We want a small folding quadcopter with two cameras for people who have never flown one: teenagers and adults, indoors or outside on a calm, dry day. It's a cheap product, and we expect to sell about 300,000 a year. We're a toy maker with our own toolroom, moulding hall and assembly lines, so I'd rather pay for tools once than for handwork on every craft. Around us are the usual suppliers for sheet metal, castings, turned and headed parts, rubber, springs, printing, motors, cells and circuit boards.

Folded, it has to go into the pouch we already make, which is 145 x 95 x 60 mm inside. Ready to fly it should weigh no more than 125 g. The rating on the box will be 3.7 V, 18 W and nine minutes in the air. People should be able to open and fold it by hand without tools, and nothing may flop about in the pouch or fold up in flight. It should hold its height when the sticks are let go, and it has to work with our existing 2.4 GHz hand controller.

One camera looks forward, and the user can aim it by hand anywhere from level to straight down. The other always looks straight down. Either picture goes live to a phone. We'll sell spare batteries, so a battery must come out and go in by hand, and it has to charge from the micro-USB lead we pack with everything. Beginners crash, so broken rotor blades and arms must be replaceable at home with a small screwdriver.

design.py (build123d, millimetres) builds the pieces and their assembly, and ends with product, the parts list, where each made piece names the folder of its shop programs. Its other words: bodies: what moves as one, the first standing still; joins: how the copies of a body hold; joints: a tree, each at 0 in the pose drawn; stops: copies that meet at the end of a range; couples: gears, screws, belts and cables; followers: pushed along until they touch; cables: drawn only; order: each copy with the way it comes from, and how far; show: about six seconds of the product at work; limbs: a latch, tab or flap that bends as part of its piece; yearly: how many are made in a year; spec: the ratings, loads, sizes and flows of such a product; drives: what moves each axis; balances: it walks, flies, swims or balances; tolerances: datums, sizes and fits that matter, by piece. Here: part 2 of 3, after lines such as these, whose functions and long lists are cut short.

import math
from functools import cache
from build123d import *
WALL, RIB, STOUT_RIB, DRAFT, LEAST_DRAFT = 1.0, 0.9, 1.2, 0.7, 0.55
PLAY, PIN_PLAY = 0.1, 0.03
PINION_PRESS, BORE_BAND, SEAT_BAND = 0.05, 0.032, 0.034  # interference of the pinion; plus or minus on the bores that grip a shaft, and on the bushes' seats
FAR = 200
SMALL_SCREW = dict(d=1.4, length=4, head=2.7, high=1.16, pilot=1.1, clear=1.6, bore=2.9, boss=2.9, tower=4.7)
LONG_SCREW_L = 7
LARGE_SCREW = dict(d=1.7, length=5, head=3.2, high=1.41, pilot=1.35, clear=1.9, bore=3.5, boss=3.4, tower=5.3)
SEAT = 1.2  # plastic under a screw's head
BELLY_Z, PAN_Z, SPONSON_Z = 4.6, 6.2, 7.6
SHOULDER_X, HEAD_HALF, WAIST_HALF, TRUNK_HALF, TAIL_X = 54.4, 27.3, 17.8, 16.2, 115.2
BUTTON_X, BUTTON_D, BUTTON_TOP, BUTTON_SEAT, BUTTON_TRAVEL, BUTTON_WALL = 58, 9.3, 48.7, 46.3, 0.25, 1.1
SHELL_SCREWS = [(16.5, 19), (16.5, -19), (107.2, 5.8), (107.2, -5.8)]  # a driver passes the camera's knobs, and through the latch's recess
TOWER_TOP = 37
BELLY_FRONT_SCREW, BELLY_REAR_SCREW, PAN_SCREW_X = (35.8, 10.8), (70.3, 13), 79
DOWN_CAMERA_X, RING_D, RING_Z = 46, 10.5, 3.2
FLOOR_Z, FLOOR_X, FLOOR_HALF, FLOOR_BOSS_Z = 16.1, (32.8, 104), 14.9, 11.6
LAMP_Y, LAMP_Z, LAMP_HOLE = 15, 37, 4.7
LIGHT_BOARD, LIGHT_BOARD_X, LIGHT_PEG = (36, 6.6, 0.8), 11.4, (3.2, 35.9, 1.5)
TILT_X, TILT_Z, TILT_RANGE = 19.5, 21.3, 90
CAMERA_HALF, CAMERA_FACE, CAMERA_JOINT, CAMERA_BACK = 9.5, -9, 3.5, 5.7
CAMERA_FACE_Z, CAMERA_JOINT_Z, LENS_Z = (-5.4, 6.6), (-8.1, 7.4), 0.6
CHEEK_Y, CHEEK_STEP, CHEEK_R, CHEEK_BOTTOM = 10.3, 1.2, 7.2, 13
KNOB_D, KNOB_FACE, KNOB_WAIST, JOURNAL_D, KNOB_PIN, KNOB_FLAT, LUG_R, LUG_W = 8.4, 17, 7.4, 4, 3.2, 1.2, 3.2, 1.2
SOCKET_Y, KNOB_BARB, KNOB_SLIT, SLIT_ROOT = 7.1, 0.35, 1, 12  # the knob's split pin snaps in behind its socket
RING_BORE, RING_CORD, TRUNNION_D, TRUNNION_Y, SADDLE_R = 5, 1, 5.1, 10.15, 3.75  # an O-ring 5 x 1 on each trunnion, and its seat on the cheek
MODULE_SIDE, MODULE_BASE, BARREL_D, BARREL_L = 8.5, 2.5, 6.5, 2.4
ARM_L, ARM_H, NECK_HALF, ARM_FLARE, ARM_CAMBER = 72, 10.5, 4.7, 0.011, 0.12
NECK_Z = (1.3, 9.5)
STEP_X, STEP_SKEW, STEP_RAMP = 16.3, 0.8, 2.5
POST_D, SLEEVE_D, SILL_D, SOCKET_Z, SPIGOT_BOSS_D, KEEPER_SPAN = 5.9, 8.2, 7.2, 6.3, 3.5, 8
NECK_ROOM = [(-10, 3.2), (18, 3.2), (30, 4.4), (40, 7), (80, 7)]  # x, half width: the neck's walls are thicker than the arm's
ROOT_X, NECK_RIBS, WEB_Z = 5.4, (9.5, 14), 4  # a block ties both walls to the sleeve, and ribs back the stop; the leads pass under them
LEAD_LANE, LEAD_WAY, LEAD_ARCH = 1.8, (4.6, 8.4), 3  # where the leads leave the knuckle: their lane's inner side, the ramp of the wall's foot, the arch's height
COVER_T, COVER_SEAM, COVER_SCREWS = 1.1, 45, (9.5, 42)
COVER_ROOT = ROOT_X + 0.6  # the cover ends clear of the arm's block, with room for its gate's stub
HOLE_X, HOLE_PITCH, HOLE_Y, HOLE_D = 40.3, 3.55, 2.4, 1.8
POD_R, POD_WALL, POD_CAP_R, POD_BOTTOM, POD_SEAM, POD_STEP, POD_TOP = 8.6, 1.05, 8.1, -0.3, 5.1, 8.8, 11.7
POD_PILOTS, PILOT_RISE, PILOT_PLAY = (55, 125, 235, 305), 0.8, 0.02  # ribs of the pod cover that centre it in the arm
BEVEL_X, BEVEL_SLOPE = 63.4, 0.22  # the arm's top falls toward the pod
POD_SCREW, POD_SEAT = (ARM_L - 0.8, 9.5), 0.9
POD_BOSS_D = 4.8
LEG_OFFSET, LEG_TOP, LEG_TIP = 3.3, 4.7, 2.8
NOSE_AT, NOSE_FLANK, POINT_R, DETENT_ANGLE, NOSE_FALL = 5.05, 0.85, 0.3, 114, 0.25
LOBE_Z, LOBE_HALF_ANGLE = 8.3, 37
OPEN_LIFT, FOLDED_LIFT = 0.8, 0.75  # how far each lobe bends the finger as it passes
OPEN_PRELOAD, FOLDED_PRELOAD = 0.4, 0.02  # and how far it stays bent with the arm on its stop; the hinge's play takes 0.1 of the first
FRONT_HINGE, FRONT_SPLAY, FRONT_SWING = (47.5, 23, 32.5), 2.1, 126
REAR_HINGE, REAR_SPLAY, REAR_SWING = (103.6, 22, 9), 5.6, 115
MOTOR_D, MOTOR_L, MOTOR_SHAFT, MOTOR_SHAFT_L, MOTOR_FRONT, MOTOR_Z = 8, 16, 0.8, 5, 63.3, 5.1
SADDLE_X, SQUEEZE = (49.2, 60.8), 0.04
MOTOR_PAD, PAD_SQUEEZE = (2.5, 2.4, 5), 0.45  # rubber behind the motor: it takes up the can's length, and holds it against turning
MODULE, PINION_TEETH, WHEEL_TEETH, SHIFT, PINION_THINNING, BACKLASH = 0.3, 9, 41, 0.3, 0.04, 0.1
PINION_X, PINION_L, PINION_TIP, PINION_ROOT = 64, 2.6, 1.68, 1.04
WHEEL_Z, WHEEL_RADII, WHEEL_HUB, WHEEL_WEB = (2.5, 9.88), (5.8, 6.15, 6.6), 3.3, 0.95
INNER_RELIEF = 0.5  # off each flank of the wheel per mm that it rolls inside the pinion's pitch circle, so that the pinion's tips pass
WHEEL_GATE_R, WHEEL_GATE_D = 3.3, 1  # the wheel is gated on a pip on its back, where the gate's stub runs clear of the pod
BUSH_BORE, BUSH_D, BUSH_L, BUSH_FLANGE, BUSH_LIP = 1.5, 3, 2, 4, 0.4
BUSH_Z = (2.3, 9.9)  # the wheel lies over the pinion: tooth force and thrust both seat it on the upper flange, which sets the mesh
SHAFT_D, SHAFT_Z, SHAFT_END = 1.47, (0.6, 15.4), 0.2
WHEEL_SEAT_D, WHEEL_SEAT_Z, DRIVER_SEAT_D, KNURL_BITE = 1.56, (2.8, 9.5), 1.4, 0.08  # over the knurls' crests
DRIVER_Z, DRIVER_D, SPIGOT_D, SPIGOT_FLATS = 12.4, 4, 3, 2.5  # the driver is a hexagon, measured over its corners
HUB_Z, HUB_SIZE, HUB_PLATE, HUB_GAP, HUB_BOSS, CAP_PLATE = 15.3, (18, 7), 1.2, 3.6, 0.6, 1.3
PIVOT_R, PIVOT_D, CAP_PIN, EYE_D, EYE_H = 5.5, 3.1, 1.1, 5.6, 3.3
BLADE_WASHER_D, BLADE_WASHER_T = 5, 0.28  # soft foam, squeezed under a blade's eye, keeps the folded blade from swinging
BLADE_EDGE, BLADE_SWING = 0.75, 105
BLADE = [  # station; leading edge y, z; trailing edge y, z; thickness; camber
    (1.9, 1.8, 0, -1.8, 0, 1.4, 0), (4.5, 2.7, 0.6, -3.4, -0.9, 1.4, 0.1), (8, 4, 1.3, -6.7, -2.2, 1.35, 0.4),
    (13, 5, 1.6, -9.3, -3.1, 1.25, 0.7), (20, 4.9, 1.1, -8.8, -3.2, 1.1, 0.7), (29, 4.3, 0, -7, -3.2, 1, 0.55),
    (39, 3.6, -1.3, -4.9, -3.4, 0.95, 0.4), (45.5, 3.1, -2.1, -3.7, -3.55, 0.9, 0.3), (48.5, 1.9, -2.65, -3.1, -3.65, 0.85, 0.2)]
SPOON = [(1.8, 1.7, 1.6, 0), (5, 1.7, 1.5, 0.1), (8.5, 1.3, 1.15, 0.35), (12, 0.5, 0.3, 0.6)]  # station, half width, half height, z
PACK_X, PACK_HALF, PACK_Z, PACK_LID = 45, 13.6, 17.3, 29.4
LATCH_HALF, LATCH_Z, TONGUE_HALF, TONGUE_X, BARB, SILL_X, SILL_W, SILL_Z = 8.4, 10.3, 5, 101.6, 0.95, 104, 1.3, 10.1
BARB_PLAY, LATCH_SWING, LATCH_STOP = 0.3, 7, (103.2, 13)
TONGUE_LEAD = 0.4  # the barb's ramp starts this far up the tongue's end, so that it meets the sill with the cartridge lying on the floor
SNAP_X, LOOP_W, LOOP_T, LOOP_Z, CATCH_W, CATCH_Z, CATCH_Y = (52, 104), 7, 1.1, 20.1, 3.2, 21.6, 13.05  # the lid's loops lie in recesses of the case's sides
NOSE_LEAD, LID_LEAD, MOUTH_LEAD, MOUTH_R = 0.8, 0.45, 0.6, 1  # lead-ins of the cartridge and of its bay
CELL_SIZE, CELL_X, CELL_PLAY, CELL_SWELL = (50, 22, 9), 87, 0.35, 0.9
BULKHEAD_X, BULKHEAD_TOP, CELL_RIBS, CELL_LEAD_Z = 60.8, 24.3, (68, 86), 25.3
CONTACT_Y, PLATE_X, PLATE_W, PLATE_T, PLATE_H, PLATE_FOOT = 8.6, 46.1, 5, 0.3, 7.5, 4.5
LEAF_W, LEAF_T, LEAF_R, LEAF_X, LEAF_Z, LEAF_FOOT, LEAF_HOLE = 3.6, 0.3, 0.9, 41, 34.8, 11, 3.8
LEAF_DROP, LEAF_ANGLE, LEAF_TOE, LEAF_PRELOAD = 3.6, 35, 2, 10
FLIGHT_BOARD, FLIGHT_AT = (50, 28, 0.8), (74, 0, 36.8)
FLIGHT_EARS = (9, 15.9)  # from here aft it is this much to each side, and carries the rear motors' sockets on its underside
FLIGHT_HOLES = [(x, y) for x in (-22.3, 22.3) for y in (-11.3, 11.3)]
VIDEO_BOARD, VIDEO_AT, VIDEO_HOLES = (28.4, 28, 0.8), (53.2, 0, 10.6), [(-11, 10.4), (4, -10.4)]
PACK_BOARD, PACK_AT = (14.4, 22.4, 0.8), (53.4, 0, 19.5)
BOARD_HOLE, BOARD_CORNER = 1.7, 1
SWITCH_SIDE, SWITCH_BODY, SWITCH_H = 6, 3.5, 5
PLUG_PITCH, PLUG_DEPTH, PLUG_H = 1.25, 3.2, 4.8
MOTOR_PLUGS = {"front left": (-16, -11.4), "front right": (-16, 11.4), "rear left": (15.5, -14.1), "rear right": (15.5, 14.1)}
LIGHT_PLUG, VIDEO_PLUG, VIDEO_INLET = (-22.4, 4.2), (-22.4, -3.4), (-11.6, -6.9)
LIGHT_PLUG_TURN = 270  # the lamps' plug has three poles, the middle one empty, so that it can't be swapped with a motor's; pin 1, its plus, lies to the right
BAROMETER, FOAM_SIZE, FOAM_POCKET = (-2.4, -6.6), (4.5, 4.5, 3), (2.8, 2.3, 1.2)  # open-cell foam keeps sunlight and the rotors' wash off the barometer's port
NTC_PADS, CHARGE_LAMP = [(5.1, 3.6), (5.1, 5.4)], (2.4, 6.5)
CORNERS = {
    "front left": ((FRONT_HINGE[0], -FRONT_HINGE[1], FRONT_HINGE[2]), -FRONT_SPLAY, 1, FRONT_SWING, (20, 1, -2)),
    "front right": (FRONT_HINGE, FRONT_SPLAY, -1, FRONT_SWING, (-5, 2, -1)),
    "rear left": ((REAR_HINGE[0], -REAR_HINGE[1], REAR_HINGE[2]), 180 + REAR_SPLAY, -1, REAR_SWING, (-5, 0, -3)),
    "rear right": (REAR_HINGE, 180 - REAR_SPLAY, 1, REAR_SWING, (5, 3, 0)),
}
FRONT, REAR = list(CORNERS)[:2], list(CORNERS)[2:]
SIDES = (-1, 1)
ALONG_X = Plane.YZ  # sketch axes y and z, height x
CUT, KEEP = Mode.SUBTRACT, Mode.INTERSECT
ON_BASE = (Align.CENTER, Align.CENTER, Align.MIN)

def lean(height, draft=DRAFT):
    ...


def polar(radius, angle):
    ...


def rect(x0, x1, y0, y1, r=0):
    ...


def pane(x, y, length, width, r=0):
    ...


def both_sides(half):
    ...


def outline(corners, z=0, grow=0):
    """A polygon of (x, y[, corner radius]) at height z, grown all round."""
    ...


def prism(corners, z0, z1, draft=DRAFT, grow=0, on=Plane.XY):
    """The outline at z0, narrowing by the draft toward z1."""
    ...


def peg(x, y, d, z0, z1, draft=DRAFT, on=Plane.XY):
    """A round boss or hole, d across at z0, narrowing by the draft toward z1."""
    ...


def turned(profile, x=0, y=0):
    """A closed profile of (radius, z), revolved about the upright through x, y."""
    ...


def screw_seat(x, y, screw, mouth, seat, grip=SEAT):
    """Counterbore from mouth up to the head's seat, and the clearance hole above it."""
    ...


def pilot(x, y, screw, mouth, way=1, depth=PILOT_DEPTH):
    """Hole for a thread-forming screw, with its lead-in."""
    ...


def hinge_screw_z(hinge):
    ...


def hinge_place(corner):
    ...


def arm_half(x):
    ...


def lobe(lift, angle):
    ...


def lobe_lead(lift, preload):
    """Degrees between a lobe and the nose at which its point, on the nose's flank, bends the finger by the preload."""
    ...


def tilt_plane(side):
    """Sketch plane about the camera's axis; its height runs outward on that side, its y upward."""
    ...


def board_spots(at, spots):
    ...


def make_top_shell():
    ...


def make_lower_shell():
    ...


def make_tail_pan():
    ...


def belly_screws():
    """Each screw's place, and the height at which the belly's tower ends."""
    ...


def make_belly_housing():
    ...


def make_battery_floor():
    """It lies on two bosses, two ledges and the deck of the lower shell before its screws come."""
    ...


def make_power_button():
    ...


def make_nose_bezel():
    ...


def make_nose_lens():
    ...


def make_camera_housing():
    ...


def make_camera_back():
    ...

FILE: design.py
def make_camera_knob():
    """Along z, measured from the camera's middle; the lug and the flat point to +y."""
    shoulder, step, tip, pin = CHEEK_Y + 2 * CHEEK_STEP + PLAY, TRUNNION_Y + 0.05, SOCKET_Y - 1.5, KNOB_PIN / 2
    with BuildPart() as knob:
        with BuildSketch(Plane.XZ):
            Polygon((0, tip), (pin - 0.3, tip), (pin, tip + 0.4), (pin, step), (JOURNAL_D / 2 - 0.15, step), (JOURNAL_D / 2, step + 0.15), (JOURNAL_D / 2, shoulder),
                    (KNOB_WAIST / 2, shoulder + 0.05), (KNOB_WAIST / 2, KNOB_FACE - 2), (KNOB_D / 2, KNOB_FACE - 2), (KNOB_D / 2, KNOB_FACE - 0.5), (KNOB_D / 2 - 0.4, KNOB_FACE - 0.1),
                    (0, KNOB_FACE), align=None)
        revolve(axis=Axis.Z)
        barb = turned([(0, tip + 0.2), (pin - 0.2, tip + 0.2), (pin + KNOB_BARB, SOCKET_Y - 0.5), (pin + KNOB_BARB, SOCKET_Y - KNOB_BARB), (pin - 0.1, SOCKET_Y + 0.1), (0, SOCKET_Y + 0.1)])
        add(barb & prism(pane(0, 0, KNOB_D, pin), tip, step, 0))  # its back lies at 45 degrees, so the knob can be pulled out again
        add(prism(rect(-2, 2, KNOB_FLAT, 3), tip, step, 0), mode=CUT)
        add(prism(rect(-KNOB_SLIT / 2, KNOB_SLIT / 2, tip - 1, SLIT_ROOT, 0.45), -KNOB_D, KNOB_D, 0, on=Plane.XZ), mode=CUT)
        add(prism(rect(-LUG_W / 2, LUG_W / 2, 1, LUG_R - 0.1), SLIT_ROOT, shoulder + 0.1, 0))
    return knob.part


# Arms, about their hinges; drawn for hand A

def arm_plan(inset=0, end=ARM_L, draft=DRAFT):
    levels = []
    for z in (-1, POD_TOP + 1):
        less = inset + z * math.tan(math.radians(draft))
        root, tip = NECK_HALF - less, arm_half(end) - less
        side = [(0, -root, z), (end, -tip, z), (end, tip, z), (0, root, z)]
        levels.append(Wire([Edge.make_three_point_arc(side[3], (-root, 0, z), side[0]), *(Edge.make_line(a, b) for a, b in zip(side, side[1:]))]))
    return Solid.make_loft(levels, ruled=True)


def under_step(neck, main, shift=0, camber=0):
    """All that lies under the neck's level, the slanted step and the arm's level, which may rise toward the body."""
    sides = []
    for y in (-7, 7) if camber else (-40, 40):
        x, z = STEP_X + shift + y * STEP_SKEW, main + y * camber
        sides.append(Wire.make_polygon([(u, y, v) for u, v in [(-FAR, neck), (x, neck), (x + STEP_RAMP, z), (FAR, z), (FAR, -60), (-FAR, -60)]]))
    return Solid.make_loft(sides, ruled=True)


def under_bevel(drop=0):
    """All that lies under the facet by which the arm's top falls toward the pod."""
    levels = [Wire.make_polygon([(x, y, z + y * ARM_CAMBER - drop) for x, z in ((-20, ARM_H + 1), (BEVEL_X - 1 / BEVEL_SLOPE, ARM_H + 1), (BEVEL_X + 12, ARM_H - 12 * BEVEL_SLOPE), (BEVEL_X + 12, -9), (-20, -9))]) for y in (-7, 7)]
    return Solid.make_loft(levels, ruled=True)


def knuckle_back(grow=0):
    """Behind its axis the knuckle is only the sleeve, round which the leads wind as the arm opens."""
    return prism([(0, 0), (0, 8), (-8, 8), (-8, -4), polar(8, DETENT_ANGLE + FRONT_SWING)], -1, LOBE_Z + grow, LEAST_DRAFT, grow)


def lead_arch(grow=0):
    """The leads' way out, under the wall that faces the body."""
    return prism([(-1, 0), (LEAD_WAY[1], 0), (LEAD_WAY[1], NECK_Z[0]), (LEAD_WAY[0], LEAD_ARCH, 3), (-1, LEAD_ARCH)], -2, -8, 0, grow, Plane.XZ)


def neck_room(inset=0):
    return prism(both_sides(NECK_ROOM), -1, POD_TOP + 1, grow=-inset)


PAD_X = MOTOR_FRONT - MOTOR_L - MOTOR_PAD[0] + PAD_SQUEEZE


def motor_seat():
    return peg(0, MOTOR_Z, MOTOR_D - SQUEEZE, MOTOR_FRONT - MOTOR_L, MOTOR_FRONT, 0, ALONG_X)


def cover_levels():
    """Each cover screw's x, and the height of the cover's underside there."""
    return list(zip(COVER_SCREWS, (NECK_Z[0], 0)))


@cache
def make_arm_a():
    ceiling, neck_ceiling, bush = ARM_H - WALL, NECK_Z[1] - WALL, BUSH_Z[1] + BUSH_LIP
    inner, cap = POD_R - POD_WALL, POD_CAP_R - POD_WALL
    shoulder = POD_STEP - 0.75
    with BuildPart() as channel:
        add(arm_plan(RIB, ARM_L - 3))
        add(neck_room(), mode=KEEP)
        add(under_step(neck_ceiling, ceiling, 0.5, ARM_CAMBER), mode=KEEP)
        add(under_bevel(WALL), mode=KEEP)
        add([prism(pane(x, 0, STOUT_RIB, 3 * NECK_HALF), ARM_H, WEB_Z) for x in NECK_RIBS], mode=CUT)
        add([prism(rect(-2 * NECK_HALF, ROOT_X, -2 * NECK_HALF, y), ARM_H, z) for y, z in ((2 * NECK_HALF, WEB_Z - 0.3), (LEAD_LANE, 0))], mode=CUT)
    with BuildPart() as arm:
        add(arm_plan())
        add(under_step(NECK_Z[1], ARM_H, camber=ARM_CAMBER), mode=KEEP)
        add(under_bevel(), mode=KEEP)
        add([under_step(NECK_Z[0], 0), peg(ARM_L, 0, 2 * POD_R + 0.25, -1, POD_SEAM)], mode=CUT)
        add(turned([(0, POD_SEAM), (POD_R, POD_SEAM), (POD_R - 0.08, POD_STEP), (POD_CAP_R, POD_STEP), (POD_CAP_R - 0.08, POD_TOP - 0.8), (POD_CAP_R - 1.3, POD_TOP),
                    (3.5, POD_TOP), (3.2, POD_TOP + 0.4), (0, POD_TOP + 0.4)], ARM_L))
        add(prism(pane(ARM_L + POD_R - 0.3, 0, 1.2, 2.4, 0.4), POD_SEAM, POD_STEP - 0.2))  # rib over the guard's lug
        for side in SIDES:
            add(peg(POD_SCREW[0], side * POD_SCREW[1], SMALL_SCREW["boss"] + 0.1, POD_SEAM, POD_SEAM + 4.1))
            add(prism(rect(POD_SCREW[0] - 1.1, POD_SCREW[0] + 1.1, side * 7, side * POD_SCREW[1]), POD_SEAM, POD_SEAM + 4.1))
        add(channel.part, mode=CUT)
        add(turned([(0, 0), (inner + 0.08, 0), (inner, POD_SEAM), (inner - 0.04, shoulder - 0.35), (cap + 0.1, shoulder), (cap - 0.05, shoulder + 0.2), (cap - 0.13, POD_TOP - 1.4),
                    (cap - 0.7, POD_TOP - WALL), (2.5, POD_TOP - WALL), (2.4, bush), (0, bush)], ARM_L), mode=CUT)
        add([knuckle_back(), lead_arch()], mode=CUT)
        add(peg(0, 0, SLEEVE_D + 0.1, neck_ceiling + 0.3, NECK_Z[0], LEAST_DRAFT))
        add(lobe(FOLDED_LIFT, DETENT_ANGLE + lobe_lead(FOLDED_LIFT, FOLDED_PRELOAD)))
        add(lobe(OPEN_LIFT, DETENT_ANGLE + REAR_SWING - lobe_lead(OPEN_LIFT, OPEN_PRELOAD)))
        for x, level in cover_levels():
            mouth = level + SMALL_SCREW["high"] + PLAY + SEAT
            add(peg(x, 0, SMALL_SCREW["boss"] + 0.1, (neck_ceiling if level else ceiling) + 0.4, mouth))
            add(pilot(x, 0, SMALL_SCREW, mouth), mode=CUT)
        for x in SADDLE_X:  # the motor's saddles and end stops
            add(prism(pane(x, 0, RIB + 0.1, 2 * arm_half(x) - WALL), ARM_H + 1, MOTOR_Z + 0.6) & under_step(neck_ceiling, ceiling + 0.4, camber=ARM_CAMBER) - motor_seat())
        add(prism(rect(MOTOR_FRONT, MOTOR_FRONT + WALL, -1.1, 1.1), ceiling + 0.3, MOTOR_Z + 2.3, 0))
        add(prism(rect(COVER_SCREWS[1] + 1.1, PAD_X + 0.03, -MOTOR_PAD[1] / 2, MOTOR_PAD[1] / 2), ceiling + 0.3, MOTOR_Z - MOTOR_PAD[2] / 2, LEAST_DRAFT))
        add([pilot(POD_SCREW[0], side * POD_SCREW[1], SMALL_SCREW, POD_SEAM, depth=3.3) for side in SIDES], mode=CUT)
        add(peg(ARM_L, 0, BUSH_D - SQUEEZE, bush - 0.5, POD_TOP + 1, 0), mode=CUT)
        r = POST_D / 2 + PLAY
        add(turned([(0, NECK_Z[0]), (r + 0.2, NECK_Z[0]), (r, NECK_Z[0] + 0.3), (r - lean(NECK_Z[1] - NECK_Z[0], LEAST_DRAFT), NECK_Z[1]), (0, NECK_Z[1])]), mode=CUT)
        with BuildSketch(Plane.XY.offset(ceiling - 0.6)):  # cooling holes
            with Locations((HOLE_X + 2.5 * HOLE_PITCH, 0)), GridLocations(HOLE_PITCH, 2 * HOLE_Y, 6, 2):
                Circle(HOLE_D / 2)
        extrude(amount=3, mode=CUT)
    return arm.part


def other_hand(piece):
    with BuildPart() as mirrored:
        add(piece)
        mirror(about=Plane.XZ, mode=Mode.REPLACE)
    return mirrored.part


def make_arm_b():
    return other_hand(make_arm_a())


@cache
def make_arm_cover_a():
    with BuildPart() as cover:
        add(arm_plan(RIB + PLAY, COVER_SEAM - PLAY))
        add(neck_room(PLAY), mode=KEEP)
        add(under_step(NECK_Z[0] + COVER_T, COVER_T, 0.5), mode=KEEP)
        add(under_step(NECK_Z[0], 0), mode=CUT)
        for x, level in cover_levels():
            seat = level + SMALL_SCREW["high"] + PLAY
            add(peg(x, 0, SMALL_SCREW["tower"], level + 0.5, seat + SEAT))
            add(screw_seat(x, 0, SMALL_SCREW, level - 0.1, seat), mode=CUT)
        add([prism(pane(0, 0, 2 * COVER_ROOT, 2 * NECK_HALF), 0, NECK_Z[1], 0), prism(rect(0, ROOT_X + 2, LEAD_LANE, NECK_HALF), 0, NECK_Z[1], 0)], mode=CUT)
    return cover.part


def make_arm_cover_b():
    return other_hand(make_arm_cover_a())


def leg_section(half, z):
    return outline([(ARM_L + LEG_OFFSET + x, y, half / 3) for x, y in (polar(half * 1.06, 22.5 + 45 * k) for k in range(8))], z)


def pod_cover(leg):
    floor, bush = POD_BOTTOM + WALL, BUSH_Z[0] - BUSH_LIP
    sole, inner = -FRONT_HINGE[2], POD_R - POD_WALL
    tongue = arm_half(MOTOR_FRONT) - RIB - PLAY
    with BuildPart() as cover:
        add(turned([(0, POD_BOTTOM), (POD_R - 0.4, POD_BOTTOM), (POD_R - 0.07, POD_BOTTOM + 0.35), (POD_R, POD_SEAM), (0, POD_SEAM)], ARM_L))
        add([peg(POD_SCREW[0], side * POD_SCREW[1], POD_BOSS_D, POD_SEAM, POD_BOTTOM) for side in SIDES])
        add(prism(pane(ARM_L + POD_R - 0.3, 0, 1.6, 4, 0.5), POD_SEAM, POD_BOTTOM + 0.5))  # lug for the guard
        add(Solid.make_loft([leg_section(LEG_TOP, POD_BOTTOM + 0.4), leg_section(LEG_TIP, sole)], ruled=True) if leg else peg(ARM_L, 0, 4.8, POD_BOTTOM + 0.2, POD_BOTTOM - 0.5, 30))
        add(peg(ARM_L, 0, 2 * inner + 0.05, POD_SEAM + 1, floor, LEAST_DRAFT), mode=CUT)
        add(prism(rect(MOTOR_FRONT - 2, ARM_L - 3, -tongue, tongue), POD_SEAM + 1, WALL, grow=0.12), mode=CUT)
        add(arm_plan(RIB + PLAY, MOTOR_FRONT + 1.7) & prism(rect(COVER_SEAM, ARM_L, -8, 8), 0, WALL, 0))
        for side in SIDES:  # lips over the arm cover
            lip = [(0, WALL), (1.2, WALL), (1.2, 2 * COVER_T), (-1.6, 2 * COVER_T), (-1.6, COVER_T), (0, COVER_T)]
            add(prism([(COVER_SEAM + x, z) for x, z in lip], side * 2.5, side * 3.9, 0, on=Plane.XZ))
        for x in SADDLE_X:
            add(prism(pane(x, 0, STOUT_RIB, 2 * (arm_half(x) - RIB - 2 * PLAY)), 0.5, MOTOR_Z - 2.6) - motor_seat())
        if leg:
            hollow = Solid.make_loft([leg_section(LEG_TOP - WALL, floor + 0.1), leg_section(LEG_TIP - WALL, sole + WALL)], ruled=True)
            add(hollow - peg(ARM_L, 0, 5.9, sole, floor + 1), mode=CUT)
        add(peg(ARM_L, 0, 4.7, floor - 0.3, bush))
        fit, top = inner - PILOT_PLAY, POD_SEAM + PILOT_RISE
        ring = turned([(fit - 1.1, floor - 0.3), (inner + 0.3, floor - 0.3), (inner + 0.3, POD_SEAM), (fit, POD_SEAM), (fit - 0.01, top - 0.3), (fit - 0.3, top), (fit - 1, top)], ARM_L)
        add([ring & Pos(ARM_L, 0) * Rot(0, 0, angle) * prism(rect(0, POD_R, -0.8, 0.8), floor - 0.5, top + 0.5) for angle in POD_PILOTS])
        add(peg(ARM_L, 0, BUSH_D - SQUEEZE, bush + BUSH_LIP - BUSH_L - PLAY, bush + 1, 0), mode=CUT)
        add([screw_seat(POD_SCREW[0], side * POD_SCREW[1], SMALL_SCREW, POD_BOTTOM - 0.1, POD_SEAT, POD_SEAM) for side in SIDES], mode=CUT)
        with BuildSketch(Plane.XY.offset(-0.5)):  # cooling holes
            with Locations((sum(SADDLE_X) / 2, 0)), GridLocations(3.8, 2 * HOLE_Y, 3, 2):
                Circle(0.7)
        extrude(amount=WALL + 0.6, mode=CUT)
    return cover.part


def make_front_pod_cover():
    return pod_cover(leg=True)


def make_rear_pod_cover():
    return pod_cover(leg=False)


# Drive

PITCH_R = MODULE * PINION_TEETH / 2
BASE_R = PITCH_R * math.cos(math.radians(20))
RATIO = WHEEL_TEETH / PINION_TEETH
WHEEL_FACE = MOTOR_Z + PINION_TIP + 0.15


def pinion_half_angle(radius):
    """Half the angle that a tooth of the pinion covers at this radius."""
    involute = lambda angle: math.tan(angle) - angle
    thick = MODULE * (math.pi / 2 + 2 * SHIFT * math.tan(math.radians(20))) - PINION_THINNING
    return thick / (2 * PITCH_R) + involute(math.radians(20)) - involute(math.acos(min(BASE_R / radius, 1)))


def make_pinion():
    radii = [BASE_R + (PINION_TIP - BASE_R) * share for share in (0, 0.2, 0.55, 1)]
    with BuildPart() as pinion:
        with BuildSketch():
            with BuildLine():
                for k in range(PINION_TEETH):
                    flank = lambda side, radius, tooth=k: polar(radius, 360 * tooth / PINION_TEETH + side * math.degrees(pinion_half_angle(radius)))
                    Spline([flank(-1, r) for r in radii])
                    Line(flank(-1, PINION_TIP), flank(1, PINION_TIP))
                    Spline([flank(1, r) for r in radii[::-1]])
                    Polyline(flank(1, BASE_R), flank(1, PINION_ROOT), flank(-1, PINION_ROOT, k + 1), flank(-1, BASE_R, k + 1))
            make_face()
        extrude(amount=PINION_L)
        r = (MOTOR_SHAFT - PINION_PRESS) / 2
        add(turned([(0, 0), (r + 0.15, 0), (r, 0.3), (r, PINION_L), (0, PINION_L)]), mode=CUT)
    return pinion.part


def crown_tooth_section(radius):
    """At each radius the crown wheel is the rack that rolls on the pinion there; inside the pitch circle it is relieved."""
    rolling = max(radius / RATIO, PITCH_R)
    slope = math.tan(math.acos(BASE_R / rolling))
    half = rolling * (math.pi / PINION_TEETH - pinion_half_angle(rolling)) - BACKLASH / 2 - INNER_RELIEF * (rolling - radius / RATIO)
    root, tip = PINION_TIP + 0.2, PINION_ROOT + 0.13
    flank = [(half + (depth - rolling) * slope, MOTOR_Z + depth) for depth in (root, tip)]
    return Wire.make_polygon([(radius, y, z) for y, z in flank] + [(radius, -y, z) for y, z in flank[::-1]])


def make_crown_wheel():
    (bottom, top), rim, hub = WHEEL_Z, WHEEL_RADII[-1] + 0.03, WHEEL_HUB / 2
    back, bore = WHEEL_FACE + WHEEL_WEB, (WHEEL_SEAT_D - KNURL_BITE) / 2
    with BuildPart() as wheel:
        with BuildSketch(Plane.XZ):
            Polygon((bore + 0.15, bottom), (hub, bottom), (hub + 0.1, WHEEL_FACE), (rim, WHEEL_FACE), (rim, back - 0.4), (rim - 0.4, back), (hub + 0.05, back), (hub, top),
                    (bore + 0.15, top), (bore, top - 0.3), (bore, bottom + 0.3), align=None)
        revolve(axis=Axis.Z)
        with PolarLocations(0, WHEEL_TEETH):
            add(Solid.make_loft([crown_tooth_section(r) for r in WHEEL_RADII], ruled=True))
        with BuildSketch(), PolarLocations(3.65, 5):
            Circle(1)
        extrude(amount=top, mode=CUT)
        add(peg(-WHEEL_GATE_R, 0, WHEEL_GATE_D, back, top))
    return wheel.part


def shaft_profile(journal=SHAFT_D):
    """Two ground journals, the wheel's seat between them, and the driver's seat, whose knurl passes through the upper bush."""
    foot, tip = SHAFT_Z
    steps = [(journal / 2 - SHAFT_END, foot), (journal / 2, foot + SHAFT_END), (journal / 2, WHEEL_SEAT_Z[0]), (WHEEL_SEAT_D / 2, WHEEL_SEAT_Z[0]), (WHEEL_SEAT_D / 2, WHEEL_SEAT_Z[1]),
             (journal / 2, WHEEL_SEAT_Z[1]), (journal / 2, DRIVER_Z - 0.2), (DRIVER_SEAT_D / 2, DRIVER_Z), (DRIVER_SEAT_D / 2, tip - SHAFT_END), (DRIVER_SEAT_D / 2 - SHAFT_END, tip)]
    return [(r, z - foot) for r, z in [(0, foot), *dict.fromkeys(steps), (0, tip)]]


def make_rotor_shaft():
    with BuildPart() as shaft:
        with BuildSketch(Plane.XZ):
            Polygon(*shaft_profile(), align=None)
        revolve(axis=Axis.Z)
    return shaft.part


def spigot(z0, z1, grow=0):
    return peg(0, 0, SPIGOT_D + 2 * grow, z0, z1, 0) & prism(pane(0, 0, SPIGOT_FLATS + 2 * grow, 6), z0, z1, 0)


CAP_SEAT = HUB_PLATE + HUB_GAP + CAP_PLATE - SMALL_SCREW["high"]
SPIGOT_H = CAP_SEAT - RIB - PLAY

def make_rotor_driver():
    """Its shoulder, on which the hub sits, is z = 0. Two flats turn the hub, so the screw carries no torque either way round."""
    low, bore, floor = DRIVER_Z - HUB_Z, (DRIVER_SEAT_D - KNURL_BITE) / 2, SHAFT_Z[1] - HUB_Z
    with BuildPart() as driver:
        add([prism([polar(DRIVER_D / 2, angle) for angle in range(0, 360, 60)], 0, low), spigot(0, SPIGOT_H)])
        chamfer(driver.faces().sort_by(Axis.Z)[-1].edges(), 0.2)
        add(turned([(0, low), (bore + 0.15, low), (bore, low + 0.3), (bore, floor - 0.3), (0, floor - 0.3)]), mode=CUT)
        add(turned([(0, floor - 0.4), (bore, floor - 0.4), (bore, floor - 0.2), (bore - 0.17, floor), (0, floor)]), mode=CUT)
        add(pilot(0, 0, SMALL_SCREW, SPIGOT_H, -1, SPIGOT_H), mode=CUT)
    return driver.part


def make_rotor_hub():
    top = HUB_PLATE + HUB_GAP
    with BuildPart() as hub:
        with BuildSketch():
            SlotOverall(*HUB_SIZE)
        extrude(amount=HUB_PLATE)
        fillet(hub.faces().sort_by(Axis.Z)[0].edges(), 0.5)
        add(peg(0, 0, SPIGOT_D + 2, HUB_PLATE, CAP_SEAT - RIB))
        with Locations((-PIVOT_R, 0), (PIVOT_R, 0)):
            add(turned([(0, HUB_PLATE), (PIVOT_D / 2, HUB_PLATE), (PIVOT_D / 2, top - 0.2), (PIVOT_D / 2 - 0.2, top), (0, top)]))
            add(peg(0, 0, PIVOT_D + 0.3, 0, -HUB_BOSS, 5))
            add(peg(0, 0, CAP_PIN + PLAY, top, -HUB_BOSS, 0), mode=CUT)
        add(spigot(0, top, 0.05), mode=CUT)
    return hub.part


def make_hub_cap():
    """In the hub's coordinates."""
    under = HUB_PLATE + HUB_GAP
    with BuildPart() as cap:
        with BuildSketch(Plane.XY.offset(under)):
            SlotOverall(*HUB_SIZE)
        extrude(amount=CAP_PLATE)
        fillet(cap.faces().sort_by(Axis.Z)[-1].edges(), 0.6)
        add(peg(0, 0, SMALL_SCREW["tower"], under, CAP_SEAT - RIB))
        add([peg(side * PIVOT_R, 0, CAP_PIN, under, under - 1.6, 3) for side in SIDES])
        add([peg(0, 0, SMALL_SCREW["bore"], CAP_SEAT, under + 2, 0), peg(0, 0, SMALL_SCREW["clear"], 0, under + 2, 0)], mode=CUT)
    return cap.part


def camber_line(station, lift=0):
    """Points from the leading to the trailing edge; lift 1 is the blade's back, -1 its face."""
    x, lead_y, lead_z, trail_y, trail_z, thick, camber = station
    points = []
    for t in (0, 0.12, 0.3, 0.55, 0.8, 1):
        half = (BLADE_EDGE + (thick - BLADE_EDGE) * math.sin(math.pi * t**0.7)) / 2
        points.append(Vector(x, lead_y + (trail_y - lead_y) * t, lead_z + (trail_z - lead_z) * t + 4 * camber * t * (1 - t) + lift * half))
    return points


def aerofoil(station):
    back, face = camber_line(station, 1), camber_line(station, -1)[::-1]
    return Wire([Edge.make_spline(back), Edge.make_line(back[-1], face[0]), Edge.make_spline(face), Edge.make_line(face[-1], back[0])])


@cache
def make_blade_b():
    """For the rotors that turn anticlockwise."""
    with BuildPart() as blade:
        Cylinder(EYE_D / 2, EYE_H, rotation=(0, 0, 180))
        chamfer(blade.edges().filter_by(GeomType.CIRCLE), 0.3)
        add(Solid.make_loft([aerofoil(station) for station in BLADE]))
        add(Solid.make_loft([Wire([Edge.make_ellipse(wide, high, Plane((x, 0, z), x_dir=(0, 1, 0), z_dir=(1, 0, 0)))]) for x, wide, high, z in SPOON]))
        Hole(PIVOT_D / 2 + PLAY)
    return blade.part


def make_blade_a():
    return other_hand(make_blade_b())


# Battery

def pack_plan():
    return rect(PACK_X, TAIL_X, -PACK_HALF, PACK_HALF, 1.3)


def recessed_plan():
    """The case's rim, set in where the lid's loops lie."""
    y, half = PACK_HALF - LOOP_T - 0.02, LOOP_W / 2 + 0.3
    recesses = [corner for x in SNAP_X for corner in ((x - half - 0.4, PACK_HALF), (x - half, y), (x + half, y), (x + half + 0.4, PACK_HALF))]
    return both_sides([(PACK_X, PACK_HALF, 1.3), *recesses, (TAIL_X, PACK_HALF, 1.3)])


def catches(side):
    """A long wedge in each recess; the loop's bar slides down it and springs in under it."""
    y = PACK_HALF - LOOP_T - 0.02
    wedge = [(y - 0.5, CATCH_Z), (CATCH_Y, CATCH_Z), (CATCH_Y, CATCH_Z + 0.5), (y, PACK_LID), (y - 0.5, PACK_LID)]
    return [prism([(side * u, z) for u, z in wedge], x - CATCH_W, x + CATCH_W, 0, on=ALONG_X) & prism(pane(x, 0, CATCH_W, 40), CATCH_Z - 0.1, PACK_LID + 1) for x in SNAP_X]


def pack_notches():
    """y, width and sill of the openings in the nose: for the micro-USB B socket, 8 x 3, and the contacts"""
    return [(0, 8.6, PACK_AT[2] + 0.5)] + [(side * CONTACT_Y, PLATE_W - 0.6, PACK_AT[2] + 1.8) for side in SIDES]


def loop_windows(side, grow=0):
    return [prism(rect(x - CATCH_W / 2 - 0.3, x + CATCH_W / 2 + 0.3, side * (PACK_HALF - LOOP_T - 0.2), side * (PACK_HALF + 1)), PACK_LID + 2, CATCH_Z - 0.05 - grow, LEAST_DRAFT, grow) for x in SNAP_X]


def pack_lead(x, z, size, way, half=PACK_HALF + 1):
    """Cuts a chamfer right across; way points from the corner into the piece, as (x, z)."""
    return prism([(x - way[0], z - way[1]), (x + way[0] * (size + 1), z - way[1]), (x - way[0], z + way[1] * (size + 1))], -half, half, 0, on=Plane.XZ)


def tongue_window(bottom, top):
    return prism(rect(TONGUE_X - 0.5, TAIL_X - WALL - 0.25, -TONGUE_HALF - 0.3, TONGUE_HALF + 0.3), top, bottom, LEAST_DRAFT, 0.1)


def make_battery_case():
    floor, tongue_top, back = PACK_Z + WALL, LATCH_Z + WALL, TAIL_X - lean(PACK_LID - PACK_Z)
    nose, (length, width, height) = PACK_X + lean(PACK_LID - PACK_Z), CELL_SIZE
    with BuildPart() as room:
        add(prism(recessed_plan(), PACK_LID, floor, grow=-WALL))
        add(pack_lead(nose + WALL, floor, 0.4, (1, 1)), mode=CUT)
        add(prism(rect(BULKHEAD_X, BULKHEAD_X + 1.15, -PACK_HALF, PACK_HALF), floor - 0.3, BULKHEAD_TOP, LEAST_DRAFT), mode=CUT)  # between the cell and the board
        for side in SIDES:  # the cell's side and end stops and the board's ledges
            add([prism(rect(x - 0.6, x + 0.6, side * (width / 2 + CELL_PLAY), side * PACK_HALF), floor - 0.3, floor + height - 2) for x in CELL_RIBS], mode=CUT)
            add(prism(rect(CELL_X + length / 2 + CELL_PLAY, TAIL_X, side * 7, side * 8.2), floor - 0.3, floor + height - 2), mode=CUT)
            add([prism(pane(PACK_AT[0] + dx, side * 10.6, 1.2, 3), floor - 0.3, PACK_AT[2]) for dx in (-4, 1.5)], mode=CUT)
        add(prism(pane(BULKHEAD_X - 0.5, 0, 2, 1.2), floor - 0.3, PACK_AT[2]), mode=CUT)
    with BuildPart() as case:
        add(prism(recessed_plan(), PACK_LID, PACK_Z))
        add([room.part, pack_lead(nose, PACK_Z, NOSE_LEAD, (1, 1))], mode=CUT)
        add([catch for side in SIDES for catch in catches(side)])
        add(prism(rect(back - 8, back, -LATCH_HALF, LATCH_HALF), PACK_Z, LATCH_Z))  # thumb block
        add(prism(rect(back - 9, back - WALL - 0.1, 1.1 - LATCH_HALF, LATCH_HALF - 1.1), LATCH_Z - 1, PACK_Z, LEAST_DRAFT), mode=CUT)
        add(tongue_window(tongue_top, floor + 0.5), mode=CUT)
        with BuildSketch(Plane.XZ):  # latch tongue with its barb
            Polygon((back - 0.5, LATCH_Z), (back - 0.5, tongue_top), (TONGUE_X, tongue_top), (TONGUE_X, LATCH_Z + TONGUE_LEAD), (SILL_X - BARB_PLAY - 0.4, LATCH_Z - BARB), (SILL_X - BARB_PLAY, LATCH_Z - BARB), (SILL_X - BARB_PLAY, LATCH_Z), align=None)
            with Locations((SILL_X + 4.5, LATCH_Z)), GridLocations(1.8, 0, 3, 1):
                Circle(0.45)
        extrude(amount=TONGUE_HALF, both=True)
        add(pack_lead(back, LATCH_Z, 0.65, (-1, 1)), mode=CUT)
        add(prism(pane(82, 0, 26, 15, 2.5), PACK_Z - 0.5, floor + 0.5, 0), mode=CUT)  # window for the cell's label
        add([prism(pane(PACK_X, y, 4, width), PACK_LID + 1, z, grow=0.1) for y, width, z in pack_notches()], mode=CUT)
    return case.part


def make_battery_lid():
    cell_top = PACK_Z + WALL + CELL_SIZE[2]
    with BuildPart() as lid:
        add(prism(pack_plan(), PACK_LID, PACK_LID + WALL, 5))
        add(pack_lead(PACK_X + 0.1, PACK_LID + WALL, LID_LEAD, (1, -1)), mode=CUT)
        for side in SIDES:
            add([prism(pane(x, side * (PACK_HALF - LOOP_T / 2), LOOP_W, LOOP_T), PACK_LID, LOOP_Z, LEAST_DRAFT) for x in SNAP_X])
            add(loop_windows(side), mode=CUT)
            add(prism(pane(PLATE_X + PLATE_T + 0.6, side * CONTACT_Y, 1.1, PLATE_W), PACK_LID + 0.3, PACK_AT[2] + 2))  # backs the contact plate
        add(prism(pane(PACK_X + 0.6, 0, 1.1, 8.4), PACK_LID + 0.3, PACK_AT[2] + 4.2))  # closes the notch over the socket
        add(prism(pane(BULKHEAD_X + 0.6, 0, WALL, CELL_SIZE[1]), PACK_LID + 0.3, CELL_LEAD_Z + 1))  # the bulkhead's upper half
        add([prism(pane(x, 0, RIB, 18), PACK_LID + 0.3, cell_top + CELL_SWELL) for x in (*CELL_RIBS, SNAP_X[1], TAIL_X - WALL - 0.65)])
        add(peg(*board_spots(PACK_AT, [CHARGE_LAMP])[0], 1.2, PACK_LID, PACK_LID + 2, 0), mode=CUT)  # over the charge lamp
    return lid.part


def strip(path, thickness, width):
    """A bent strip: path is a wire along the middle of its thickness, in the XZ plane."""
    with BuildPart() as bent:
        with BuildSketch(Plane(path @ 0, x_dir=(0, 1, 0), z_dir=path % 0)):
            Rectangle(width, thickness)
        sweep(path=path)
    return bent.part


def make_contact_plate():
    """Its foot lies on z = 0, its face on x = 0."""
    t = PLATE_T
    with BuildLine(Plane.XZ) as path:
        FilletPolyline((PLATE_FOOT, t / 2), (t / 2, t / 2), (t / 2, PLATE_H), radius=1.5 * t)
    return strip(path.wire(), t, PLATE_W)


def leaf_corners():
    """The middle of the leaf, from the end of its foot to its toe; its nose touches the battery's plate."""
    sin, cos = math.sin(math.radians(LEAF_ANGLE)), math.cos(math.radians(LEAF_ANGLE))
    reach = PLATE_X - LEAF_X - LEAF_T / 2 + (LEAF_R + LEAF_T / 2) * (1 / cos - 1)
    nose = (reach, -LEAF_DROP - reach * cos / sin)
    return [(-LEAF_FOOT, LEAF_T / 2), (0, LEAF_T / 2), (0, -LEAF_DROP), nose, (nose[0] - LEAF_TOE * sin, nose[1] - LEAF_TOE * cos)]


def make_leaf_contact():
    with BuildLine(Plane.XZ) as path:
        FilletPolyline(*leaf_corners(), radius=LEAF_R + LEAF_T / 2)
    with BuildPart() as leaf:
        add(strip(path.wire(), LEAF_T, LEAF_W))
        add(peg(-LEAF_HOLE, 0, SMALL_SCREW["clear"], -1, 1, 0), mode=CUT)
    return leaf.part


# Boards

def board_plan(size, ears=None):
    x, y, r = size[0] / 2, size[1] / 2, BOARD_CORNER
    return both_sides([(-x, y, r), *([(ears[0] - 2, y, r), (*ears, r), (x, ears[1], r)] if ears else [(x, y, r)])])


def board(size, holes=(), hole=BOARD_HOLE, ears=None):
    with BuildPart() as bare:
        with BuildSketch():
            add(Face(outline(board_plan(size, ears))))
            for spot in holes:
                with Locations(spot):
                    Circle(hole / 2, mode=CUT)
        extrude(amount=size[2])
    return bare.part


LIGHT_HOLES = [(side * LIGHT_PEG[0], LIGHT_PEG[1] - LAMP_Z) for side in SIDES]


def make_flight_board():
    return board(FLIGHT_BOARD, FLIGHT_HOLES, ears=FLIGHT_EARS)


def make_video_board():
    return board(VIDEO_BOARD, VIDEO_HOLES)


def make_light_board():
    return board(LIGHT_BOARD, LIGHT_HOLES, LIGHT_PEG[2] + PLAY)


def make_battery_board():
    return board(PACK_BOARD)


# Bought parts

def make_screw(screw):
    r, head, high, length = screw["d"] / 2, screw["head"] / 2, screw["high"], screw["length"]
    with BuildPart() as part:
        with BuildSketch(Plane.XZ):
            Polygon((0, -length), (0.2 * r, -length), (r, 1.6 * r - length), (r, 0), (head, 0), (head, 0.55 * high), (0.7 * head, high), (0, high), align=None)
        revolve(axis=Axis.Z)
        add([prism(pane(0, 0, *size), high, 0.45 * high, 0) for size in ((head, 0.35), (0.35, head))], mode=CUT)
    return part.part


def make_motor():
    """Its front face is z = 0, its shaft points to +z."""
    with BuildPart() as can:
        Cylinder(MOTOR_D / 2, MOTOR_L, align=(Align.CENTER, Align.CENTER, Align.MAX))
        chamfer(can.edges().filter_by(GeomType.CIRCLE), 0.3)
        add(peg(0, 0, MOTOR_SHAFT + 0.04, 0, 2 - MOTOR_L, 0), mode=CUT)
    return can.part


def make_motor_shaft():
    with BuildPart() as shaft:
        add(peg(0, 0, MOTOR_SHAFT, 2.05 - MOTOR_L, MOTOR_SHAFT_L, 0))
    return shaft.part


def make_motor_pad():
    with BuildPart() as pad:
        Box(*MOTOR_PAD, align=(Align.MIN, Align.CENTER, Align.CENTER))
    return pad.part


def make_barometer_foam():
    """Only its rim is sticky, so the chip in the pocket breathes through the foam."""
    with BuildPart() as foam:
        Box(*FOAM_SIZE, align=ON_BASE)
        Box(*FOAM_POCKET, align=ON_BASE, mode=CUT)
    return foam.part


def make_bush():
    """The flange's outer face is z = 0."""
    with BuildPart() as bush:
        Cylinder(BUSH_D / 2, BUSH_L, align=ON_BASE)
        chamfer(bush.faces().sort_by(Axis.Z)[-1].edges(), 0.2)
        Cylinder(BUSH_FLANGE / 2, BUSH_LIP, align=ON_BASE)
        Hole(BUSH_BORE / 2)
    return bush.part


def make_camera_module():
    """It looks along +z; the front of its base is z = 0."""
    with BuildPart() as module:
        Box(MODULE_SIDE, MODULE_SIDE, MODULE_BASE, align=(Align.CENTER, Align.CENTER, Align.MAX))
        add(turned([(0, 0), (BARREL_D / 2, 0), (BARREL_D / 2, BARREL_L - 0.9), (2.6, BARREL_L - 0.6), (1.6, BARREL_L - 1.1), (0.9, BARREL_L - 0.8), (0, BARREL_L - 0.7)]))
    return module.part


def make_friction_ring():
    with BuildPart() as ring:
        Torus((RING_BORE + RING_CORD) / 2, RING_CORD / 2)
    return ring.part


def make_blade_washer():
    """As the blade's eye squeezes it; its sticky side is z = 0."""
    with BuildPart() as washer:
        Cylinder(BLADE_WASHER_D / 2, BLADE_WASHER_T, align=ON_BASE)
        Hole(PIVOT_D / 2 + PLAY)
    return washer.part


def make_cell():
    with BuildPart() as cell:
        Box(*CELL_SIZE, align=ON_BASE)
        fillet(cell.edges().filter_by(Axis.X), 2)
    return cell.part


def make_switch():
    with BuildPart() as switch:
        Box(SWITCH_SIDE, SWITCH_SIDE, SWITCH_BODY, align=ON_BASE)
        add(peg(0, 0, 3.6, SWITCH_BODY - 1.5 - BUTTON_TRAVEL, SWITCH_BODY, 0), mode=CUT)
    return switch.part


def make_switch_stem():
    with BuildPart() as stem:
        add(peg(0, 0, 3.5, SWITCH_BODY - 1.5, SWITCH_H, 0))
    return stem.part


def make_plug(poles):
    """A keyed 1.25 mm plug in its upright socket; the poles lie along x."""
    length = (poles - 1) * PLUG_PITCH + 3
    with BuildPart() as plug:
        Box(length, PLUG_DEPTH, PLUG_H - 0.6, align=ON_BASE)
        add(prism(pane(0, -0.3, length - 1, PLUG_DEPTH - 1.2), 0, PLUG_H, 0))
    return plug.part


# Where the moving pieces lie

def rotor_place(corner):
    """The hub, parked across its arm."""
    return hinge_place(corner) * Pos(ARM_L, 0, HUB_Z) * Rot(0, 0, 90 + CORNERS[corner][4][0])


def blade_fold(corner, side):
    """How far a parked blade is turned from straight out."""
    hub, *toe = CORNERS[corner][4]
    return side * 90 - hub + toe[side < 0]


def blade_place(corner, side):
    return rotor_place(corner) * Rot(0, 0, 90 - side * 90) * Pos(PIVOT_R, 0, HUB_PLATE + BLADE_WASHER_T + EYE_H / 2) * Rot(0, 0, blade_fold(corner, side))


def motor_place(corner, x=MOTOR_FRONT):
    return hinge_place(corner) * Pos(x, 0, MOTOR_Z) * Rot(0, 90, 0)


def plug_place(corner):
    """The front motors' sockets stand on the flight board; the rear ones hang under it, where they are reached through the battery's bay."""
    x, y = MOTOR_PLUGS[corner]
    return FLIGHT_TOP * Pos(x, y) if corner in FRONT else Pos(*FLIGHT_AT) * Pos(x, y) * Rot(0, 0, 0 if y > 0 else 180) * UPWARD


UPWARD = Rot(180, 0, 0)  # a screw driven from below
HAND_A, HAND_B = ([corner for corner in CORNERS if CORNERS[corner][2] == hand] for hand in (1, -1))
TILT = Pos(TILT_X, 0, TILT_Z)
FLIGHT_TOP = Pos(*FLIGHT_AT) * Pos(0, 0, FLIGHT_BOARD[2])
VIDEO_TOP = Pos(*VIDEO_AT) * Pos(0, 0, VIDEO_BOARD[2])
LIGHT_PLACE = Plane((LIGHT_BOARD_X + LIGHT_BOARD[2], 0, LAMP_Z), x_dir=(0, -1, 0), z_dir=(-1, 0, 0)).location
SWITCH_PLACE = Pos(BUTTON_X, 0, FLIGHT_AT[2] + FLIGHT_BOARD[2])

if __name__ == "__main__":
    small, long, large = make_screw(SMALL_SCREW), make_screw({**SMALL_SCREW, "length": LONG_SCREW_L}), make_screw(LARGE_SCREW)
    arm_a, arm_b, cover_a, cover_b = make_arm_a(), make_arm_b(), make_arm_cover_a(), make_arm_cover_b()
    front_pod, rear_pod, blade_a, blade_b = make_front_pod_cover(), make_rear_pod_cover(), make_blade_a(), make_blade_b()
    motor, motor_shaft, pinion, wheel, shaft, bush = make_motor(), make_motor_shaft(), make_pinion(), make_crown_wheel(), make_rotor_shaft(), make_bush()
    driver, hub, cap, knob, ring, module = make_rotor_driver(), make_rotor_hub(), make_hub_cap(), make_camera_knob(), make_friction_ring(), make_camera_module()
    pad, washer, leaf, plate, plug_2, plug_3, plug_4 = make_motor_pad(), make_blade_washer(), make_leaf_contact(), make_contact_plate(), make_plug(2), make_plug(3), make_plug(4)
    assembly = Compound(children=[
        Location() * make_lower_shell(),  # Lower shell-1
        Location() * make_top_shell(),  # Top shell-1
        Location() * make_tail_pan(),  # Tail pan-1
        Location() * make_belly_housing(),  # Belly housing-1
        Location() * make_battery_floor(),  # Battery floor-1
        Location() * make_nose_bezel(),  # Nose bezel-1
        Location() * make_nose_lens(),  # Nose lens-1
        Pos(BUTTON_X, 0, BUTTON_SEAT) * make_power_button(),  # Power button-1
        *[hinge_place(c) * arm_a for c in HAND_A],  # Arm A
        *[hinge_place(c) * arm_b for c in HAND_B],  # Arm B
        *[hinge_place(c) * cover_a for c in HAND_A],  # Arm cover A
        *[hinge_place(c) * cover_b for c in HAND_B],  # Arm cover B
        *[hinge_place(c) * front_pod for c in FRONT],  # Front pod cover
        *[hinge_place(c) * rear_pod for c in REAR],  # Rear pod cover
        *[motor_place(c) * motor for c in CORNERS],  # Motor
        *[motor_place(c) * motor_shaft for c in CORNERS],  # Motor shaft
        *[hinge_place(c) * Pos(PAD_X, 0, MOTOR_Z) * pad for c in CORNERS],  # Motor pad
        *[motor_place(c, PINION_X) * Rot(0, 0, 180) * pinion for c in CORNERS],  # Pinion
        *[hinge_place(c) * Pos(ARM_L, 0) * wheel for c in CORNERS],  # Crown wheel
        *[hinge_place(c) * Pos(ARM_L, 0, SHAFT_Z[0]) * shaft for c in CORNERS],  # Rotor shaft
        *[hinge_place(c) * Pos(ARM_L, 0, BUSH_Z[1]) * bush for c in CORNERS],  # Bush
        *[hinge_place(c) * Pos(ARM_L, 0, BUSH_Z[0]) * UPWARD * bush for c in CORNERS],  # Bush
        *[rotor_place(c) * driver for c in CORNERS],  # Rotor driver
        *[rotor_place(c) * hub for c in CORNERS],  # Rotor hub
        *[rotor_place(c) * cap for c in CORNERS],  # Hub cap
        *[rotor_place(c) * Pos(side * PIVOT_R, 0, HUB_PLATE) * washer for c in CORNERS for side in SIDES],  # Blade washer
        *[blade_place(c, side) * blade_a for c in HAND_A for side in SIDES],  # Blade A
        *[blade_place(c, side) * blade_b for c in HAND_B for side in SIDES],  # Blade B
        TILT * make_camera_housing(),  # Camera housing-1
        TILT * make_camera_back(),  # Camera back-1
        *[tilt_plane(side).location * knob for side in SIDES],  # Camera knob
        *[tilt_plane(side).location * Pos(0, 0, (CAMERA_HALF + CHEEK_Y) / 2) * ring for side in SIDES],  # Friction ring
        TILT * Pos(CAMERA_FACE + WALL + 0.4, 0, LENS_Z) * Rot(0, -90, 0) * module,  # Camera module-1
        Pos(DOWN_CAMERA_X, 0, BELLY_Z + WALL) * UPWARD * module,  # Camera module-2
        Location() * make_battery_case(),  # Battery case-1
        Location() * make_battery_lid(),  # Battery lid-1
        Pos(CELL_X, 0, PACK_Z + WALL) * make_cell(),  # Cell-1
        Pos(*PACK_AT) * make_battery_board(),  # Battery board-1
        *[Pos(PLATE_X, side * CONTACT_Y, PACK_AT[2] + PACK_BOARD[2]) * plate for side in SIDES],  # Contact plate
        *[Pos(LEAF_X, side * CONTACT_Y, LEAF_Z) * leaf for side in SIDES],  # Leaf contact
        Pos(*FLIGHT_AT) * make_flight_board(),  # Flight board-1
        FLIGHT_TOP * Pos(*BAROMETER) * make_barometer_foam(),  # Barometer foam-1
        Pos(*VIDEO_AT) * make_video_board(),  # Video board-1
        LIGHT_PLACE * make_light_board(),  # Light board-1
        SWITCH_PLACE * make_switch(),  # Switch-1
        SWITCH_PLACE * make_switch_stem(),  # Switch stem-1
        *[plug_place(c) * plug_2 for c in CORNERS],  # Two-pole plug
        FLIGHT_TOP * Pos(*LIGHT_PLUG) * Rot(0, 0, LIGHT_PLUG_TURN) * plug_3,  # Three-pole plug-1
        *[top * Pos(*spot) * Rot(0, 0, 90) * plug_4 for top, spot in ((FLIGHT_TOP, VIDEO_PLUG), (VIDEO_TOP, VIDEO_INLET))],  # Four-pole plug
        *[hinge_place(c) * Pos(POD_SCREW[0], side * POD_SCREW[1], POD_SEAT) * UPWARD * long for c in CORNERS for side in SIDES],  # Pod screw
        *[hinge_place(c) * Pos(x, 0, level + SMALL_SCREW["high"] + PLAY) * UPWARD * small for c in CORNERS for x, level in cover_levels()],  # Arm screw
        *[rotor_place(c) * Pos(0, 0, CAP_SEAT) * small for c in CORNERS],  # Rotor screw
        *[Pos(*hinge[:2], hinge_screw_z(hinge)) * UPWARD * large for hinge, *_ in CORNERS.values()],  # Hinge screw
        *[Pos(x, y, TOWER_TOP - SEAT) * UPWARD * large for x, y in SHELL_SCREWS],  # Shell screw
        *[Pos(x, y, top - SEAT) * UPWARD * long for x, y, top in belly_screws()[:2]],  # Floor screw
        *[Pos(x, y, top - SEAT) * UPWARD * small for x, y, top in belly_screws()[2:] + [(PAN_SCREW_X, 0, FLOOR_BOSS_Z)]],  # Belly screw
        *[top * Pos(*spot) * small for top, spots in ((FLIGHT_TOP, FLIGHT_HOLES), (VIDEO_TOP, VIDEO_HOLES)) for spot in spots],  # Board screw
        *[Pos(LEAF_X - LEAF_HOLE, side * CONTACT_Y, LEAF_Z + LEAF_T) * small for side in SIDES],  # Contact screw
    ])


def made(name, material, finish, **more):
    return {name: {"folder": name.lower().replace(" ", "_"), "material": material, "finish": finish, **more}}


BLACK, GREY, DARK, WHITE = "#1b1b1d plastic", "#9a9ca0 plastic", "#3a3b3e plastic", "white plastic"
MOTOR_NAME = "coreless brushed motor 8 x 16 mm 3.7 V 50000 rpm 2 A with knurled shaft"  # two are timed for each way round
SWITCH_NAME = "tact switch 6 x 6 x 5 mm 12 V 50 mA with return spring"
pieces = {
    **made("Top shell", "ABS", GREY), **made("Power button", "ABS", GREY), **made("Nose bezel", "ABS", "#d4d6d9 paint"), **made("Nose lens", "PC", "clear"),
    **made("Blade A", "PP", DARK), **made("Blade B", "PP", DARK), **made("Rotor shaft", "stainless steel 304", "stainless steel"),
    **made("Pinion", "PA6", WHITE), **made("Battery case", "PC", BLACK),
    **made("Leaf contact", "phosphor bronze", "nickel", flexible=True), **made("Contact plate", "brass C260", "nickel"),
    "Motor": {"bought": MOTOR_NAME, "material": "steel", "finish": "nickel", "grams": 3.5},
    "Motor shaft": {"bought": MOTOR_NAME, "material": "steel", "finish": "steel", "grams": 0.08},
    "Motor pad": {"bought": "self-adhesive rubber pad 5 x 2.4 x 2.5 mm, 40 Shore A", "material": "rubber", "finish": "black rubber", "grams": 0.03},
    "Barometer foam": {"bought": "self-adhesive open-cell foam cap 4.5 x 4.5 x 3 mm", "material": "foam", "finish": "black foam", "grams": 0.003},
    "Blade washer": {"bought": "self-adhesive soft urethane foam washer 5 x 3.3 mm, 0.5 mm thick before it is squeezed", "material": "foam", "finish": "black foam", "grams": 0.002},
    "Bush": {"bought": "flanged sintered bronze bush 1.5 x 3 x 2", "material": "sintered bronze", "finish": "bronze", "grams": 0.09},
    "Friction ring": {"bought": f"ORING {RING_BORE}x{RING_CORD}"},
    "Camera module": {"bought": "camera module 8.5 x 8.5 mm 2 MP with JPEG encoder (OV2640), 110 degree lens and 24-way 0.5 mm ribbon", "material": "PC", "finish": "#101418 plastic", "grams": 0.4},
    "Cell": {"bought": "lithium polymer pouch cell 902250 3.7 V 1000 mAh 15C with two 20 AWG leads and a 10k thermistor taped on, its protection and fuse on the battery board", "material": "aluminium", "finish": "aluminium", "grams": 19},
    "Switch": {"bought": SWITCH_NAME, "material": "PA6", "finish": "black plastic", "grams": 0.2},
    "Switch stem": {"bought": SWITCH_NAME, "material": "PA6", "finish": "black plastic", "grams": 0.03},
    "Two-pole plug": {"bought": "keyed connector 1.25 mm 2-pole, plug and socket, 2 A", "material": "PA6", "finish": WHITE, "grams": 0.08},
    "Three-pole plug": {"bought": "keyed connector 1.25 mm 3-pole, plug and socket, 2 A", "material": "PA6", "finish": WHITE, "grams": 0.1},
    "Four-pole plug": {"bought": "keyed connector 1.25 mm 4-pole, plug and socket, 2 A", "material": "PA6", "finish": WHITE, "grams": 0.13},
}
for name in ("Lower shell", "Tail pan", "Belly housing", "Battery floor", "Arm A", "Arm B", "Arm cover A", "Arm cover B", "Front pod cover", "Rear pod cover",
             "Rotor hub", "Hub cap", "Camera housing", "Camera back", "Camera knob", "Battery lid"):
    pieces |= made(name, "ABS", BLACK)
for name in ("Crown wheel", "Rotor driver"):
    pieces |= made(name, "acetal (POM)", WHITE)
for name in ("Flight board", "Video board", "Light board", "Battery board"):
    pieces |= made(name, "FR4", "green plastic")
pieces |= {f"{name} screw": {"bought": "TAPPING 1.4x4"} for name in ("Arm", "Rotor", "Belly", "Board", "Contact")}
pieces |= {f"{name} screw": {"bought": f"TAPPING 1.4x{LONG_SCREW_L}"} for name in ("Pod", "Floor")}
pieces |= {f"{name} screw": {"bought": "TAPPING 1.7x5"} for name in ("Hinge", "Shell")}


def at(place, *point):
    return [round(v, 3) for v in (place * Pos(*point)).position]


def way(place, *direction):
    return [round(v, 4) for v in ((place * Pos(*direction)).position - place.position).normalized()]


def copies(name, *numbers):
    return [f"{name}-{n}" for n in numbers]


def put(what, direction=None, travel=20):
    return {"put": [what] if isinstance(what, str) else what, **({"from": direction, "travel": travel} if direction else {})}


def group(name, *steps):
    return {"group": name, "steps": list(steps)}


def lead(d, colour, *points):
    """A cable through (body, place, point, direction)."""
    return {"d": d, "finish": f"{colour} plastic", "through": [[body, at(place, *point), way(place, *direction)] for body, place, point, direction in points]}


UP, DOWN, FORE, AFT, HERE = (0, 0, 1), (0, 0, -1), (-1, 0, 0), (1, 0, 0), Location()
bodies, joins, joints, stops, couples, limbs, followers, drives, cables = {"body": []}, [], [], [], [], [], [], [], []
arm_steps, rotor_steps, blades_out = {}, {}, {}
